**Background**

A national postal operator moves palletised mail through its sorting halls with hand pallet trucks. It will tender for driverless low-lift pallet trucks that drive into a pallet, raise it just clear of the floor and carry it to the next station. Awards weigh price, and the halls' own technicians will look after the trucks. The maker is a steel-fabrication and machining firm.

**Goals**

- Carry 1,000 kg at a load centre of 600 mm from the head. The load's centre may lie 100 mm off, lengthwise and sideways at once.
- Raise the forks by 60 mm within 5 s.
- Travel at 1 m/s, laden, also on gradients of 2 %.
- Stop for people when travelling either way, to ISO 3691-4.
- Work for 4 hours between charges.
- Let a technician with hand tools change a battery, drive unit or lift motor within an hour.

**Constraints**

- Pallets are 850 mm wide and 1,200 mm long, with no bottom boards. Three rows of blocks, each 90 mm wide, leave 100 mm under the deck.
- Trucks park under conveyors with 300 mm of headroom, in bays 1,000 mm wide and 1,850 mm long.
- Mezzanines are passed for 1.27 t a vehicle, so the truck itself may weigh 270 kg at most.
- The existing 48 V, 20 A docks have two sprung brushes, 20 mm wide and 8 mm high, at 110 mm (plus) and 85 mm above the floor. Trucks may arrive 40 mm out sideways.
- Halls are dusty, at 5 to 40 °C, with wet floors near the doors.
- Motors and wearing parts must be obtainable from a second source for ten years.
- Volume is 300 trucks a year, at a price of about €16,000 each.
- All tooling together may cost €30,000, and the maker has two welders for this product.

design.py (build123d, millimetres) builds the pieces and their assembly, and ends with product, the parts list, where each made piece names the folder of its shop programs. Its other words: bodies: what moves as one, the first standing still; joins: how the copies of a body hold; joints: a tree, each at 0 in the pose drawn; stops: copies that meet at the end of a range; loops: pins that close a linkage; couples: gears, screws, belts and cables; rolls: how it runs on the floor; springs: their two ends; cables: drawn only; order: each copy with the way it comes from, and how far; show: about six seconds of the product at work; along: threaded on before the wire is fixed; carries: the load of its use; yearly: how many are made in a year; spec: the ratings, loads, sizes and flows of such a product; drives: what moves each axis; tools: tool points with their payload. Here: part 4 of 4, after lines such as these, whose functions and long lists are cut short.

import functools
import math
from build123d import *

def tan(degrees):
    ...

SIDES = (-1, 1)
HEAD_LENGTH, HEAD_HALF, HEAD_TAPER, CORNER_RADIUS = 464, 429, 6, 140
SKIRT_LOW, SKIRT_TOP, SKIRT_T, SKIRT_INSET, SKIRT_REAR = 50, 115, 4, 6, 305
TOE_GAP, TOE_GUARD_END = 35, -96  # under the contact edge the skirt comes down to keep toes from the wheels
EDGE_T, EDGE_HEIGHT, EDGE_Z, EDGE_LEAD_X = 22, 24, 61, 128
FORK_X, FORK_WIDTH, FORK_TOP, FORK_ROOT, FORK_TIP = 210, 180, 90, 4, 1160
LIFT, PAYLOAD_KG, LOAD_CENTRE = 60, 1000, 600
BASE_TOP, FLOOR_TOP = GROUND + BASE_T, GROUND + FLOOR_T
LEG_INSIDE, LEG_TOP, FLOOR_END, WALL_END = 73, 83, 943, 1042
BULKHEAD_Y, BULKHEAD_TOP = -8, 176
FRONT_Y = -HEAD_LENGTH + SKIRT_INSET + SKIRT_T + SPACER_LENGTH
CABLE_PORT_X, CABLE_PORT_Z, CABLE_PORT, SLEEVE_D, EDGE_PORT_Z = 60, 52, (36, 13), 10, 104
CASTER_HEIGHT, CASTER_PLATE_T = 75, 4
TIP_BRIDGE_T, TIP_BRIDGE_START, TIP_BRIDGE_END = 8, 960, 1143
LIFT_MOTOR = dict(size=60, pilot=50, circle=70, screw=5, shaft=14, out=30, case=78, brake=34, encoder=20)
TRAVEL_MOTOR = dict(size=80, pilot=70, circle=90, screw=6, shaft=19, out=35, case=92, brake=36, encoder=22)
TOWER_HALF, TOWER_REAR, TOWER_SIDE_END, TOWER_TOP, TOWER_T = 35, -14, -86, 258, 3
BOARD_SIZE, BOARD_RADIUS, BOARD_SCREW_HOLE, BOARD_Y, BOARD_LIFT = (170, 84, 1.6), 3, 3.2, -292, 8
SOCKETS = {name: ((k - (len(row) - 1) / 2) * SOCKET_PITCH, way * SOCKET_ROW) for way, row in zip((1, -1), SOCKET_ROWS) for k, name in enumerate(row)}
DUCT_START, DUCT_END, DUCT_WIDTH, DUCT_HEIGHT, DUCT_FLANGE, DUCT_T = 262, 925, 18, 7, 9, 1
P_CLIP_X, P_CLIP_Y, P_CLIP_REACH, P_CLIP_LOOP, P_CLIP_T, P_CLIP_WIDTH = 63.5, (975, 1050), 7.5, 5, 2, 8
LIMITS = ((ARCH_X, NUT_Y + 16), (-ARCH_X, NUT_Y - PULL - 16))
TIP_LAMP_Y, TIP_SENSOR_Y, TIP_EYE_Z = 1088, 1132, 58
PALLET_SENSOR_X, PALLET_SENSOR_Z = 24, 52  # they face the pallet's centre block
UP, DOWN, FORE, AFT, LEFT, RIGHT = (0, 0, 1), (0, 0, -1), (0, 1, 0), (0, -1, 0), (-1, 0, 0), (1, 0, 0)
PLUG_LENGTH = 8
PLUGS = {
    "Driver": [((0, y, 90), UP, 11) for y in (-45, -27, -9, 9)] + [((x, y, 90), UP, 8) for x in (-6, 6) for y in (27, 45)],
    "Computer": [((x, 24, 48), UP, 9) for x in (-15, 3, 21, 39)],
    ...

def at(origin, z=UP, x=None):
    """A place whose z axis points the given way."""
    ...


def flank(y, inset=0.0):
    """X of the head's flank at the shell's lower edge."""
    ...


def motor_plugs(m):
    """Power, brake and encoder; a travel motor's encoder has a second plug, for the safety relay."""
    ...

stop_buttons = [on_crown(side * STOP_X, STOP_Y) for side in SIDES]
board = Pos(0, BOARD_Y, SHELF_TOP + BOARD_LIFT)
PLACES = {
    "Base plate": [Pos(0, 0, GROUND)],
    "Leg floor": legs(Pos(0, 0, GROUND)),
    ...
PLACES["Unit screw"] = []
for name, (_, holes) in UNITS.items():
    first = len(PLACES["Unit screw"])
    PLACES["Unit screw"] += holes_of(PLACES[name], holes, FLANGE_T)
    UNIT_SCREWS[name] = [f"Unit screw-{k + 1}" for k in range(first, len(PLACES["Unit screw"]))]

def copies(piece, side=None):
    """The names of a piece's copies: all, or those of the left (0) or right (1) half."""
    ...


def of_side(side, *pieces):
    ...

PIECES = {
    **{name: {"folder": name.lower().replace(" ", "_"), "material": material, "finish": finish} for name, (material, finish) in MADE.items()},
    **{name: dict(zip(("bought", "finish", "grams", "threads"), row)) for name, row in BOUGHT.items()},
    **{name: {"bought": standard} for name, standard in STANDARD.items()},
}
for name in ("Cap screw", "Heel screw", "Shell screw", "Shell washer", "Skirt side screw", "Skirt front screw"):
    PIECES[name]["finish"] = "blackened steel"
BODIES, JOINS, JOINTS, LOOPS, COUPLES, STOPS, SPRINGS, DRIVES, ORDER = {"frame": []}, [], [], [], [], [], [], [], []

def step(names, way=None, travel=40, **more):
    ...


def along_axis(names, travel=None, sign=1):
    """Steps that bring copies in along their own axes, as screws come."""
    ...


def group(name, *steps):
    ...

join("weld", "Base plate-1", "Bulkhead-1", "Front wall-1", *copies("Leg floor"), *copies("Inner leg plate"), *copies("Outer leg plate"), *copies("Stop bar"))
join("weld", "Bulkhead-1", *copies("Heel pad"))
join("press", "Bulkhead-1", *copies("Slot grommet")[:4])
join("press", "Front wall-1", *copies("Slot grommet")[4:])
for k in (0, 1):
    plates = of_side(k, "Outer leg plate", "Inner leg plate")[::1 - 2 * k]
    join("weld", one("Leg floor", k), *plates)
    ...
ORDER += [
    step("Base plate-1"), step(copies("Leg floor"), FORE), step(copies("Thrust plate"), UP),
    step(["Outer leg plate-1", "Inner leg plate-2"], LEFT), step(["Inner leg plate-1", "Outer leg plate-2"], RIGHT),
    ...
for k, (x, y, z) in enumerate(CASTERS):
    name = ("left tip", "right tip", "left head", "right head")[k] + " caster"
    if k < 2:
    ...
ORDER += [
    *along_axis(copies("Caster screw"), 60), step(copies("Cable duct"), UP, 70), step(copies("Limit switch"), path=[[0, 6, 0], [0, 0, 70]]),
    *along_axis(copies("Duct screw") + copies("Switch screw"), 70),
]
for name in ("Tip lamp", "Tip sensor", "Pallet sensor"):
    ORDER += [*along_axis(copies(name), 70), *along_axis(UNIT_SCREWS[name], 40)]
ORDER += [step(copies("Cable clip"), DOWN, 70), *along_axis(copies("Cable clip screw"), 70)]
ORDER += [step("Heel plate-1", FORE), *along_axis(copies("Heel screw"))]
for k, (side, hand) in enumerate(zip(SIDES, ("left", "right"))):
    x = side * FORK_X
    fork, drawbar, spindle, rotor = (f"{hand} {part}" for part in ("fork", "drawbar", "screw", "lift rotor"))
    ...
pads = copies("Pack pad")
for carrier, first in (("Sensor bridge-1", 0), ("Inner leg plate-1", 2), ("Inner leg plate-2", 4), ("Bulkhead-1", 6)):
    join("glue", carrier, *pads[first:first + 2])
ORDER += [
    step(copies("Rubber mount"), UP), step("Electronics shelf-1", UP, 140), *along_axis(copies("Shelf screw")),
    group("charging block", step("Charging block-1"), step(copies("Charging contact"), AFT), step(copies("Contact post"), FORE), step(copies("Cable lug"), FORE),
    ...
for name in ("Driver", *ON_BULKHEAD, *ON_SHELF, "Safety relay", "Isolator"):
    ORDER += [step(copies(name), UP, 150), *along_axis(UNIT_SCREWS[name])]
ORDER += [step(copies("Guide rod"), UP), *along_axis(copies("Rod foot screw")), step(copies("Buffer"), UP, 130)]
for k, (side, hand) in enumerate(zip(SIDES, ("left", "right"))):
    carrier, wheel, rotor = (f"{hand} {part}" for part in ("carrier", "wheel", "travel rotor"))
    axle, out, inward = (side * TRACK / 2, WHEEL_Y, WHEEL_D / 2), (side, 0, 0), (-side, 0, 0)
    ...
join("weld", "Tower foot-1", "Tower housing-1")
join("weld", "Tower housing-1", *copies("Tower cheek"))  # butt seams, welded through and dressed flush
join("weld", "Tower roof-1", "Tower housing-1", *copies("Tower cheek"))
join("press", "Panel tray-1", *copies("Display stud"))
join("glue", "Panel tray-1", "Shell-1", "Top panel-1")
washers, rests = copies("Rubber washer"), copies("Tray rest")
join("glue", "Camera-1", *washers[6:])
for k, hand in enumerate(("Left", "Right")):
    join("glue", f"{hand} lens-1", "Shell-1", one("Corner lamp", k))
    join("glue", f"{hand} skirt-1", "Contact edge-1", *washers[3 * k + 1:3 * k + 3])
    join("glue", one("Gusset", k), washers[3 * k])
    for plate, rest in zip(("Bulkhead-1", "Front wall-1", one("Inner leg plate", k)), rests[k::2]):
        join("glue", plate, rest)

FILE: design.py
ORDER += [
    group("camera", step("Camera-1"), *along_axis(washers[6:], 10)),
    group("right skirt", step("Right skirt-1"), *along_axis(["Charging socket-1"], 30), *along_axis(["Socket nut-1"], 30)),
    *along_axis(pads[2:], 20), step("Pack-1", UP, 160),
    group("tower", step("Tower foot-1"), step("Tower housing-1", UP), step(copies("Tower cheek"), UP), step("Tower roof-1", UP),
          step("@camera", AFT, 160), *along_axis(copies("Camera screw")),
          step(["Scanner-1", "Scanner window-1"], AFT, 90), *along_axis(copies("Scanner screw")),
          step(copies("Spacer")[:4], DOWN), step("Sensor bridge-1", DOWN), *along_axis(copies("Tower screw")), step(pads[:2], DOWN)),
    step("@tower", UP), *along_axis(copies("Bridge screw")),
    step("Left skirt-1", LEFT, 120), step("@right skirt", RIGHT, 120), *along_axis(copies("Skirt side screw")),
    step(copies("Spacer")[4:], UP, 60), *along_axis(copies("Skirt front screw")), step("Contact edge-1", AFT, 120),
    *along_axis(washers[:6], 10), step(rests, UP),
    group("panel tray", step("Panel tray-1"), *along_axis(copies("Display stud"), 15, -1)),
    group("cover", step("Shell-1"), step("@panel tray", DOWN, 110), step("Top panel-1", UP), step(["Left lens-1", "Right lens-1"], UP), step(copies("Corner lamp"), DOWN, 60),
          *along_axis(["Display-1"], 20, -1), *along_axis(copies("Display nut"), 10),
          *[step(of_side(k, "Stop button", "Stop cap"), Plane(place).z_dir, 40) for k, place in enumerate(stop_buttons)], *along_axis(copies("Stop nut"), 35),
          step(copies("Push button"), UP), step(copies("Button nut"), DOWN, 30)),
    step("@cover", UP, 170), *along_axis(copies("Shell washer"), 10), *along_axis(copies("Shell screw")),
]

# ---- Cables
# Their ties in the head, and the loose length by which the cover is lifted and unplugged, are left out

RED, RETURN, ORANGE, GREY = "#c0281e plastic", "black rubber", "#e87a1c plastic", "grey plastic"
GREEN, VIOLET, YELLOW = "#2e8b57 plastic", "#6a3d9a plastic", "#e6c014 plastic"
BEND = 3.2  # radius over diameter
TERMINALS = {
    "Pack": "plus minus data", "Fuse": "in out charge control socket", "Isolator": "in out control_in control_out precharge", "Converter": "out plus minus",
    "Contactor": "out in coil", "Precharge relay": "in coil out", "Charge relay": "in coil out", "Charging socket": "plus minus",
    "Distribution block": "driver2 driver1 chopper driver3 driver4 charge socket minus converter plus precharge", "Driver": "motor brake encoder supply in out stop_in stop_out",
    "Computer": "board display scanner camera", "Scanner": "data select field", "Contact edge": "left right",
    "Brake chopper": "supply fault", "Travel encoder": "driver safe", "Push button": "relay board",
    "Safety relay": "stop1 chopper scanner tip1 stop2 release select speed2 left edge2 brake2 board tip2 right edge1 speed1 brake1 precharge contactor",
}
for kind, motor in (("Lift", LIFT_MOTOR), ("Travel", TRAVEL_MOTOR)):
    power, brake, *encoder = motor_plugs(motor)
    PLUGS |= {f"{kind} motor": [power], f"{kind} brake": [brake], f"{kind} encoder": encoder}


def terminal(name):
    """Where a lead leaves a socket of the board, or a copy's plug ("Pack-1 plus"), and the way it points."""
    if name in SOCKETS:
        return board.position + (*SOCKETS[name], BOARD_SIZE[2] + 3), Vector(UP)
    piece, _, rest = name.partition("-")
    number, _, which = rest.partition(" ")
    point, way, _ = PLUGS[piece][TERMINALS[piece].split().index(which) if which else 0]
    plug = Plane(PLACES[piece][int(number) - 1] * at(point, way) * Pos(0, 0, PLUG_LENGTH))
    return plug.origin, plug.z_dir


def lead(d, colour, start, end, *corners, rides="frame", bends=1):
    """A cable by its corners; it leaves both plugs straight, and its last bends may ride on a moving body."""
    (first, out), (last, back) = terminal(start), terminal(end)
    path = [first, *map(Vector, corners), last]
    path[1], path[-2] = first + out * (path[1] - first).dot(out), last + back * (path[-2] - last).dot(back)
    points = [(first, out)]
    for before, corner, after in zip(path, path[1:], path[2:]):
        coming, going = (corner - before).normalized(), (after - corner).normalized()
        reach = BEND * d * tan(coming.get_angle(going) / 2)
        points += [(corner - coming * reach, coming), (corner + going * reach, going)]
    points.append((last, -back))
    bodies = ["frame"] * (len(points) - 2 * bends - 1) + [rides] * (2 * bends + 1)
    return {"d": d, "finish": colour, "through": [[body, [round(v, 2) for v in point], [round(v, 4) + 0 for v in way]] for body, (point, way) in zip(bodies, points)]}


# Ways along a leg: through the bulkhead, under the thrust block, along the duct, up behind the caster, and through the clips above its wheels
FLOOR_RUN, CLIP_RUN_X, CLIP_RUN_Z, RISER_Y = FLOOR_TOP + 3, P_CLIP_X - P_CLIP_REACH, CASTER_HEIGHT - P_CLIP_LOOP / 2, TIP_BRIDGE_START - 2
DOWN_THE_LEG = [
    (CABLE_PORT_X, 0, 41), (28, 40, FLOOR_RUN), (28, 112, FLOOR_RUN), (2, 150, FLOOR_RUN), (2, DUCT_END + 5, FLOOR_RUN),
    (LEG_INSIDE - 6, RISER_Y, FLOOR_RUN), (CLIP_RUN_X, RISER_Y, CLIP_RUN_Z), (CLIP_RUN_X, P_CLIP_Y[1] + 16, CLIP_RUN_Z),
]
IN_THE_LEG = {
    "tip lamp": [(-x, y, z) for x, y, z in (*DOWN_THE_LEG, (CLIP_RUN_X, TIP_LAMP_Y, 32), (21, TIP_LAMP_Y, 32))],
    "tip sensor": [*DOWN_THE_LEG, (45, 1105, 28), (0, TIP_SENSOR_Y - 4, 28)],
    "low limit": [(CABLE_PORT_X, 6, 47), (LIMITS[0][0], 50, FLOOR_RUN)],
    "high limit": [(-CABLE_PORT_X, 6, 47), (LIMITS[1][0], 50, FLOOR_RUN)],
}


def leg(side, name):
    return [(side * FORK_X + x, y, z) for x, y, z in IN_THE_LEG[name]]


def to_sleeve(side):
    """Behind the bulkhead, where a pallet sensor's lead turns through the inner leg plate."""
    return side * (FORK_X - CABLE_PORT_X), BULKHEAD_Y + SLEEVE_D / 2 - 1, PALLET_SENSOR_Z


def to_edge(side):
    """Through the front wall, and down behind the skirt."""
    return [(side * EDGE_LEAD_X, FRONT_Y - 6, z) for z in (EDGE_PORT_Z, EDGE_Z)]


# Rails
#   48 V, 80 A fuse: pack > fuse box > isolator > contactor > distribution block, on 16 mm2; the pack's minus goes straight to the block.
#   48 V, slow 15 A fuse in the block: the brake chopper, on 1.5 mm2. It takes what the pack can't: 850 J of a laden stop, 590 J of a lowered load.
#   48 V, 30 A fuse, 20 A charge: upper contact > charge relay (shut by the board) > fuse box, on 6 mm2; the lower contact goes to the block's minus.
#   48 V, 10 A fuse: charging socket > fuse box and the block's minus, on 1.5 mm2, past no relay: a hand charger wakes a flat pack.
#   48 V, 7.5 A fuse: fuse box > the isolator's second pole > converter, on 1.5 mm2; and from that pole > precharge relay > a 5 A fuse in the
#     block, on 1 mm2, which fills the drivers through 22 ohm (2.5 A at most) for a second before the contactor closes.
#   24 V, 5 A fuse on the board: converter (6 A) > board > its sockets. The board makes its own 5 V and 3.3 V.
#   24 V, 2.2 A: the board's socket "safety relay" > that relay > the tip sensors, and through two contacts in series the four brakes.
# Drives, each with a two-core supply from a 30 A fuse in the block, and a motor, a brake and an encoder cable
#   Driver-1 and -3: left and right travel motor (750 W, 20 A, 50 A peak, 4 mm2) and its encoder. The encoder's second output goes to
#     the safety relay, which also feeds the 24 V 0.5 A brake, for as long as the driver asks for that and reports no fault.
#   Driver-2 and -4: left and right lift motor (400 W, 11 A, 15 A peak, 2.5 mm2), its 24 V 0.3 A brake and its encoder.
#   The board's sockets "left drivers" and "right drivers" bring CAN, and 24 V for the logic only, to the two drivers of a side.
#   An eight-core stop cable brings them quick stop, both channels of safe torque off and the lift brake's supply, and returns ready and brake request.
# Stop circuit, in which the computer and the board's microcontroller have no part
#   Fields. The safety relay reads speed and direction from both travel encoders, and chooses the fields of scanner and tip sensors by them.
#     Nothing is muted by the load. A stop takes 0.1 s and then 1.7 m/s2; the second figure is for a failed ramp and worn brakes (0.2 s, 1.2 m/s2).
#       Head first, to 1.18 m/s: 530 or 820, in the scanner's field of 900 ahead of the contact edge. To 0.3 m/s: 56 or 98, in its field of 200.
#       Forks first, to 0.3 m/s: 56 or 98, in the tip sensors' field of 400. Their fans leave a 1200 pallet, 65 on, between its blocks,
#         meet at 170, and span a width of 1000 from 240 on. Any faster is an emergency stop.
#       Either way, to 0.1 m/s: 13. The scanner's field ends at the head's outline, and the contact edge guards the docking; the tip sensors'
#         is as wide as a fork and 100 long, so the forks enter a pallet, and set it down 50 from a wall or the next pallet.
#   Protective stop, by a field. The relay opens quick stop, and the motors brake (78 N m a wheel) while it watches the ramp. Contactor and
#     torque stay on, and the truck drives on by itself 2 s after the field is clear. If the ramp is not kept, the brakes fall at once.
#   Emergency stop, by a stop button, the contact edge, overspeed, a failed ramp or the chopper's fault contact. The same ramp; at rest, or after
#     0.8 s at the latest, the relay takes the torque from all four drivers, drops all four brakes, and opens contactor and precharge relay.
#     A shorted chopper has had 1.1 kJ by then. The contactor's mirror contact comes back in its coil's cable: if it has welded, the relay
#     won't reset. The left push button resets it; the fields play no part in that, so the hand may be in the scanner's plane.
#   Brake release. The brakes have no lever that could be left open. While the right push button is held, its break contact makes an emergency
#     stop, and its make contact bridges the relay's contacts to the two travel brakes, by wire and whatever the relay's state: a stopped
#     truck can be pushed off a person, or towed. Let go, the brakes fall. With a flat pack the hand charger gives the 24 V.
# Inputs and outputs
#   Board: four limit switches, two pallet sensors, two push buttons, the safety relay's state, the pack's data; tip lamps, corner lamps, charge relay.
#   Computer, on 24 V and CAN from the board: scanner (24 V, Ethernet), camera (USB), display (24 V, serial). There is no fan.
CABLES = [
    # 48 V
    lead(8, RED, "Pack-1 plus", "Fuse-1 in", (60, -287, 130), (224, -369, 130)),
    lead(8, RED, "Fuse-1 out", "Isolator-1 in", (224, -405, 118), (233, -195, 169), (350, -99, 169)),
    lead(8, RED, "Isolator-1 out", "Contactor-1 in", (348, -121, 167), (182, -248, 180), (126, -382, 117)),
    lead(8, RED, "Contactor-1 out", "Distribution block-1 plus", (98, -382, 126), (32, -378, 126)),
    lead(8, RETURN, "Pack-1 minus", "Distribution block-1 minus", (24, -246, 130), (0, -378, 91)),
    lead(8, RETURN, "Distribution block-1 driver1", "Driver-1 supply", (-16, -354, 97), (-139, -234, 166), (-163, -107, 166)),
    lead(7, RETURN, "Distribution block-1 driver2", "Driver-2 supply", (-32, -354, 86), (-88, -266, 133), (-136, -247, 133), (-257, -107, 150)),
    lead(8, RETURN, "Distribution block-1 driver3", "Driver-3 supply", (16, -354, 131), (142, -223, 165), (163, -107, 165)),
    lead(7, RETURN, "Distribution block-1 driver4", "Driver-4 supply", (32, -354, 94), (150, -277, 173), (257, -107, 173)),
    lead(6, RETURN, "Distribution block-1 chopper", "Brake chopper-1 supply", (0, -354, 92), (-47, -277, 125), (-149, -239, 125), (-200, -71, 147)),
    lead(3, RED, "Isolator-1 precharge", "Precharge relay-1 in", (387, -114, 150), (320, -193, 163), (214, -324, 165), (172, -395, 102)),
    lead(3, RED, "Precharge relay-1 out", "Distribution block-1 precharge", (172, -365, 112), (24, -366, 112)),
    lead(4, RED, "Fuse-1 control", "Isolator-1 control_in", (230, -382, 98), (234, -368, 160), (241, -138, 162), (373, -101, 154)),
    lead(4, RED, "Isolator-1 control_out", "Converter-1 plus", (371, -123, 161), (229, -72, 161), (206, -77, 147)),
    lead(4, RETURN, "Distribution block-1 converter", "Converter-1 minus", (16, -378, 136), (133, -251, 137), (168, -202, 137), (184, -107, 150), (188, -61, 147)),
    lead(5, RED, "Cable lug-1", "Charge relay-1 in", (-29, -412, 110), (-76, -395, 110)),
    lead(5, RED, "Charge relay-1 out", "Fuse-1 charge", (-76, -365, 130), (218, -382, 130)),
    lead(5, RETURN, "Cable lug-2", "Distribution block-1 charge", (29, -413, 85), (-32, -378, 89)),
    lead(3, RED, "Charging socket-1 plus", "Fuse-1 socket", (376, -187, 92), (329, -190, 167), (278, -193, 172), (244, -375, 161), (224, -393, 84)),
    lead(3, RETURN, "Charging socket-1 minus", "Distribution block-1 socket", (379, -187, 84), (302, -151, 100), (211, -228, 100), (21, -263, 82), (-16, -378, 82)),
    # Motors, brakes and encoders
    lead(8, ORANGE, "Driver-1 motor", "Travel motor-1", (-163, -161, 151), (-195, -285, 151), rides="left carrier"),
    lead(4, YELLOW, "Safety relay-1 brake1", "Travel brake-1", (-350, -140, 140), (-311, -180, 179), (-161, -285, 152), rides="left carrier"),
    lead(5, GREEN, "Driver-1 encoder", "Travel encoder-1 driver", (-163, -125, 142), (-145, -153, 142), (-145, -248, 142), (-132, -285, 142), rides="left carrier", bends=2),
    lead(7, ORANGE, "Driver-2 motor", "Lift motor-1", (-257, -161, 144), (-210, -162, 144)),
    lead(4, GREY, "Driver-2 brake", "Lift brake-1", (-257, -143, 150), (-210, -195, 150)),
    lead(5, GREEN, "Driver-2 encoder", "Lift encoder-1", (-257, -125, 141), (-210, -222, 120)),
    lead(8, ORANGE, "Driver-3 motor", "Travel motor-2", (163, -161, 151), (195, -285, 151), rides="right carrier"),
    lead(4, YELLOW, "Safety relay-1 brake2", "Travel brake-2", (-365, -126, 162), (-138, -246, 166), (37, -276, 171), (161, -285, 140), rides="right carrier"),
    lead(5, GREEN, "Driver-3 encoder", "Travel encoder-2 driver", (163, -125, 142), (145, -153, 142), (145, -248, 142), (132, -285, 142), rides="right carrier", bends=2),
    lead(7, ORANGE, "Driver-4 motor", "Lift motor-2", (257, -161, 144), (210, -162, 144)),
    lead(4, GREY, "Driver-4 brake", "Lift brake-2", (257, -143, 150), (210, -195, 150)),
    lead(5, GREEN, "Driver-4 encoder", "Lift encoder-2", (257, -125, 141), (210, -222, 120)),
    # CAN with 24 V, and the computer
    lead(5, VIOLET, "left drivers", "Driver-1 in", (-51, -319, 95), (-86, -246, 95), (-147, -242, 95), (-152, -107, 138), (-169, -89, 138)),
    lead(5, VIOLET, "Driver-1 out", "Driver-2 in", (-169, -71, 137), (-263, -89, 144)),
    lead(5, VIOLET, "right drivers", "Driver-3 in", (51, -319, 68), (74, -277, 127), (142, -243, 127), (157, -89, 139)),
    lead(5, VIOLET, "Driver-3 out", "Driver-4 in", (157, -71, 143), (251, -89, 143)),
    lead(5, GREY, "supply", "Converter-1 out", (65, -319, 69), (139, -236, 182), (224, -66, 147)),
    lead(4, VIOLET, "pack", "Pack-1 data", (0, -265, 65), (-40, -253, 130)),
    lead(5, VIOLET, "computer", "Computer-1 board", (-7, -319, 127), (-187, -365, 127)),
    lead(4, GREY, "Computer-1 display", "Display-1", (-169, -365, 105), (0, -288, 172)),
    lead(5, GREEN, "Computer-1 scanner", "Scanner-1 data", (-151, -365, 144), (0, -126, 178)),
    lead(3.5, RETURN, "Computer-1 camera", "Camera-1", (-133, -365, 128), (-51, -211, 174), (0, -79, 174), (0, -79, 232)),
    # Stop circuit
    lead(4, YELLOW, "Safety relay-1 stop1", "Stop button-1", (-365, -98, 148), (-291, -28, 145)),
    lead(4, YELLOW, "Safety relay-1 stop2", "Stop button-2", (-380, -112, 155), (-143, -238, 178), (141, -246, 178), (291, -28, 145)),
    lead(4, YELLOW, "Safety relay-1 scanner", "Scanner-1 field", (-335, -98, 179), (-5, -118, 179)),
    lead(4, YELLOW, "Safety relay-1 select", "Scanner-1 select", (-350, -112, 160), (-165, -119, 183), (5, -118, 168)),
    lead(4, GREEN, "Safety relay-1 speed1", "Travel encoder-1 safe", (-365, -140, 140), (-320, -165, 176), (-248, -218, 174), (-132, -299, 142), rides="left carrier"),
    lead(4, GREEN, "Safety relay-1 speed2", "Travel encoder-2 safe", (-335, -112, 148), (-237, -190, 178), (-110, -263, 176), (20, -270, 153), (132, -271, 141), rides="right carrier"),
    lead(3, YELLOW, "Safety relay-1 release", "Push button-2 relay", (-365, -112, 165), (-143, -225, 178), (81, -215, 174)),
    lead(3, YELLOW, "Safety relay-1 chopper", "Brake chopper-1 fault", (-350, -98, 177), (-224, -68, 147)),
    lead(3, YELLOW, "Safety relay-1 edge1", "Contact edge-1 left", (-380, -140, 166), (-251, -215, 166), (-128, -417, 104), *to_edge(-1)),
    lead(3, YELLOW, "Safety relay-1 tip1", "Tip sensor-1", (-320, -98, 145), (-215, -71, 145), (-150, -35, 41), *leg(-1, "tip sensor")),
    lead(5, YELLOW, "Safety relay-1 left", "Driver-1 stop_in", (-320, -112, 154), (-157, -89, 154)),
    lead(5, YELLOW, "Driver-1 stop_out", "Driver-2 stop_in", (-157, -71, 138), (-198, -87, 138), (-251, -89, 138)),
    lead(3, YELLOW, "Safety relay-1 edge2", "Contact edge-1 right", (-380, -126, 159), (-251, -186, 159), (-177, -335, 159), (128, -417, 104), *to_edge(1)),
    lead(3, YELLOW, "Safety relay-1 tip2", "Tip sensor-2", (-335, -126, 143), (-310, -141, 143), (-146, -241, 120), (141, -241, 118), (214, -83, 112), (267, -31, 52), *leg(1, "tip sensor")),
    lead(5, YELLOW, "Safety relay-1 right", "Driver-3 stop_in", (-320, -126, 149), (-142, -235, 173), (136, -235, 173), (169, -89, 173)),
    lead(5, YELLOW, "Driver-3 stop_out", "Driver-4 stop_in", (169, -71, 138), (240, -78, 138), (263, -89, 138)),
    lead(4, YELLOW, "Safety relay-1 contactor", "Contactor-1 coil", (-320, -140, 152), (-291, -150, 147), (-133, -258, 136), (112, -359, 125)),
    lead(3, YELLOW, "Safety relay-1 precharge", "Precharge relay-1 coil", (-335, -140, 146), (-232, -187, 123), (-140, -240, 108), (-114, -243, 107), (172, -380, 95)),
    lead(4, GREY, "safety relay", "Safety relay-1 board", (-65, -319, 85), (-139, -253, 153), (-261, -137, 169), (-350, -126, 154)),
    # Switches, sensors and lamps
    lead(3, GREY, "charge relay", "Charge relay-1 coil", (7, -319, 94), (-76, -380, 94)),
    lead(3, GREY, "left button", "Push button-1 board", (-22, -319, 66), (-81, -223, 174)),
    lead(4, GREY, "left corner lamp", "Corner lamp-1", (-36, -319, 78), (-251, -433, 126), (-342, -405, 126)),
    lead(3, GREY, "left tip lamp", "Tip lamp-1", (-58, -265, 90), (-93, -252, 90), (-153, -237, 90), (-239, -56, 90), (-270, -35, 41), *leg(-1, "tip lamp")),
    lead(3, GREY, "left low limit", "Limit switch-1", (-44, -265, 71), (-145, -239, 71), (-145, -61, 47), (-150, -25, 47), *leg(-1, "low limit")),
    lead(3, GREY, "left high limit", "Limit switch-2", (-29, -265, 71), (-49, -250, 71), (-214, -233, 94), (-240, -54, 94), (-270, -30, 47), *leg(-1, "high limit")),
    lead(3, GREY, "left pallet sensor", "Pallet sensor-1", (-14, -265, 76), (-143, -240, 76), (-145, -60, 52), (-150, -25, 52), to_sleeve(-1)),
    lead(3, GREY, "right button", "Push button-2 board", (22, -319, 110), (87, -213, 174)),
    lead(4, GREY, "right corner lamp", "Corner lamp-2", (36, -319, 82), (300, -419, 124), (342, -405, 124)),
    lead(3, GREY, "right tip lamp", "Tip lamp-2", (58, -265, 76), (142, -242, 40), (145, -62, 41), (150, -26, 41), *leg(1, "tip lamp")),
    lead(3, GREY, "right low limit", "Limit switch-3", (44, -265, 73), (51, -243, 68), (146, -242, 90), (240, -56, 90), (270, -30, 47), *leg(1, "low limit")),
    lead(3, GREY, "right high limit", "Limit switch-4", (29, -265, 73), (143, -240, 73), (145, -58, 47), (150, -26, 47), *leg(1, "high limit")),
    lead(3, GREY, "right pallet sensor", "Pallet sensor-2", (14, -265, 78), (143, -240, 78), (145, -59, 52), (150, -26, 52), to_sleeve(1)),
]


product = {
    "name": "Low pallet AGV, 1000 kg",
    "yearly": 300,
    "pieces": PIECES,
    "bodies": BODIES,
    "joins": JOINS,
    "joints": JOINTS,
    "loops": LOOPS,
    "couples": COUPLES,
    "stops": STOPS,
    "springs": SPRINGS,
    "drives": DRIVES,
    "rolls": {
        "along": FORE,
        "wheels": [["left wheel", "Tyre-1"], ["right wheel", "Tyre-2"]] + [[j["name"], BODIES[j["moves"]][0]] for j in JOINTS if "tip caster" in j["name"] and j["name"].endswith("roll")],
    },
    "tools": [{"on": f"Fork cap-{k + 1}", "at": [side * FORK_X, LOAD_CENTRE, FORK_TOP], "payload_kg": PAYLOAD_KG / 2} for k, side in enumerate(SIDES)],
    "carries": [{"on": copies("Fork cap"), "newtons": PAYLOAD_KG * 9.81}],
    "cables": CABLES,
    "order": ORDER,
    "show": [
        {"light": True, "move": {"roll": 700}, "seconds": 1.6},
        {"move": {"left lift": LIFT, "right lift": LIFT}, "seconds": 1.5},
        {"move": {"roll": 0}, "seconds": 1.6},
        {"move": {"left lift": 0, "right lift": 0}, "seconds": 1.3},
    ],
    "spec": {
        "size": [round(2 * flank(TOE_GUARD_END, SKIRT_INSET - EDGE_T)), FORK_TIP + HEAD_LENGTH - SKIRT_INSET + EDGE_T, TOWER_TOP],
        "grams": 230000,
        "volts": 48,
    },
}
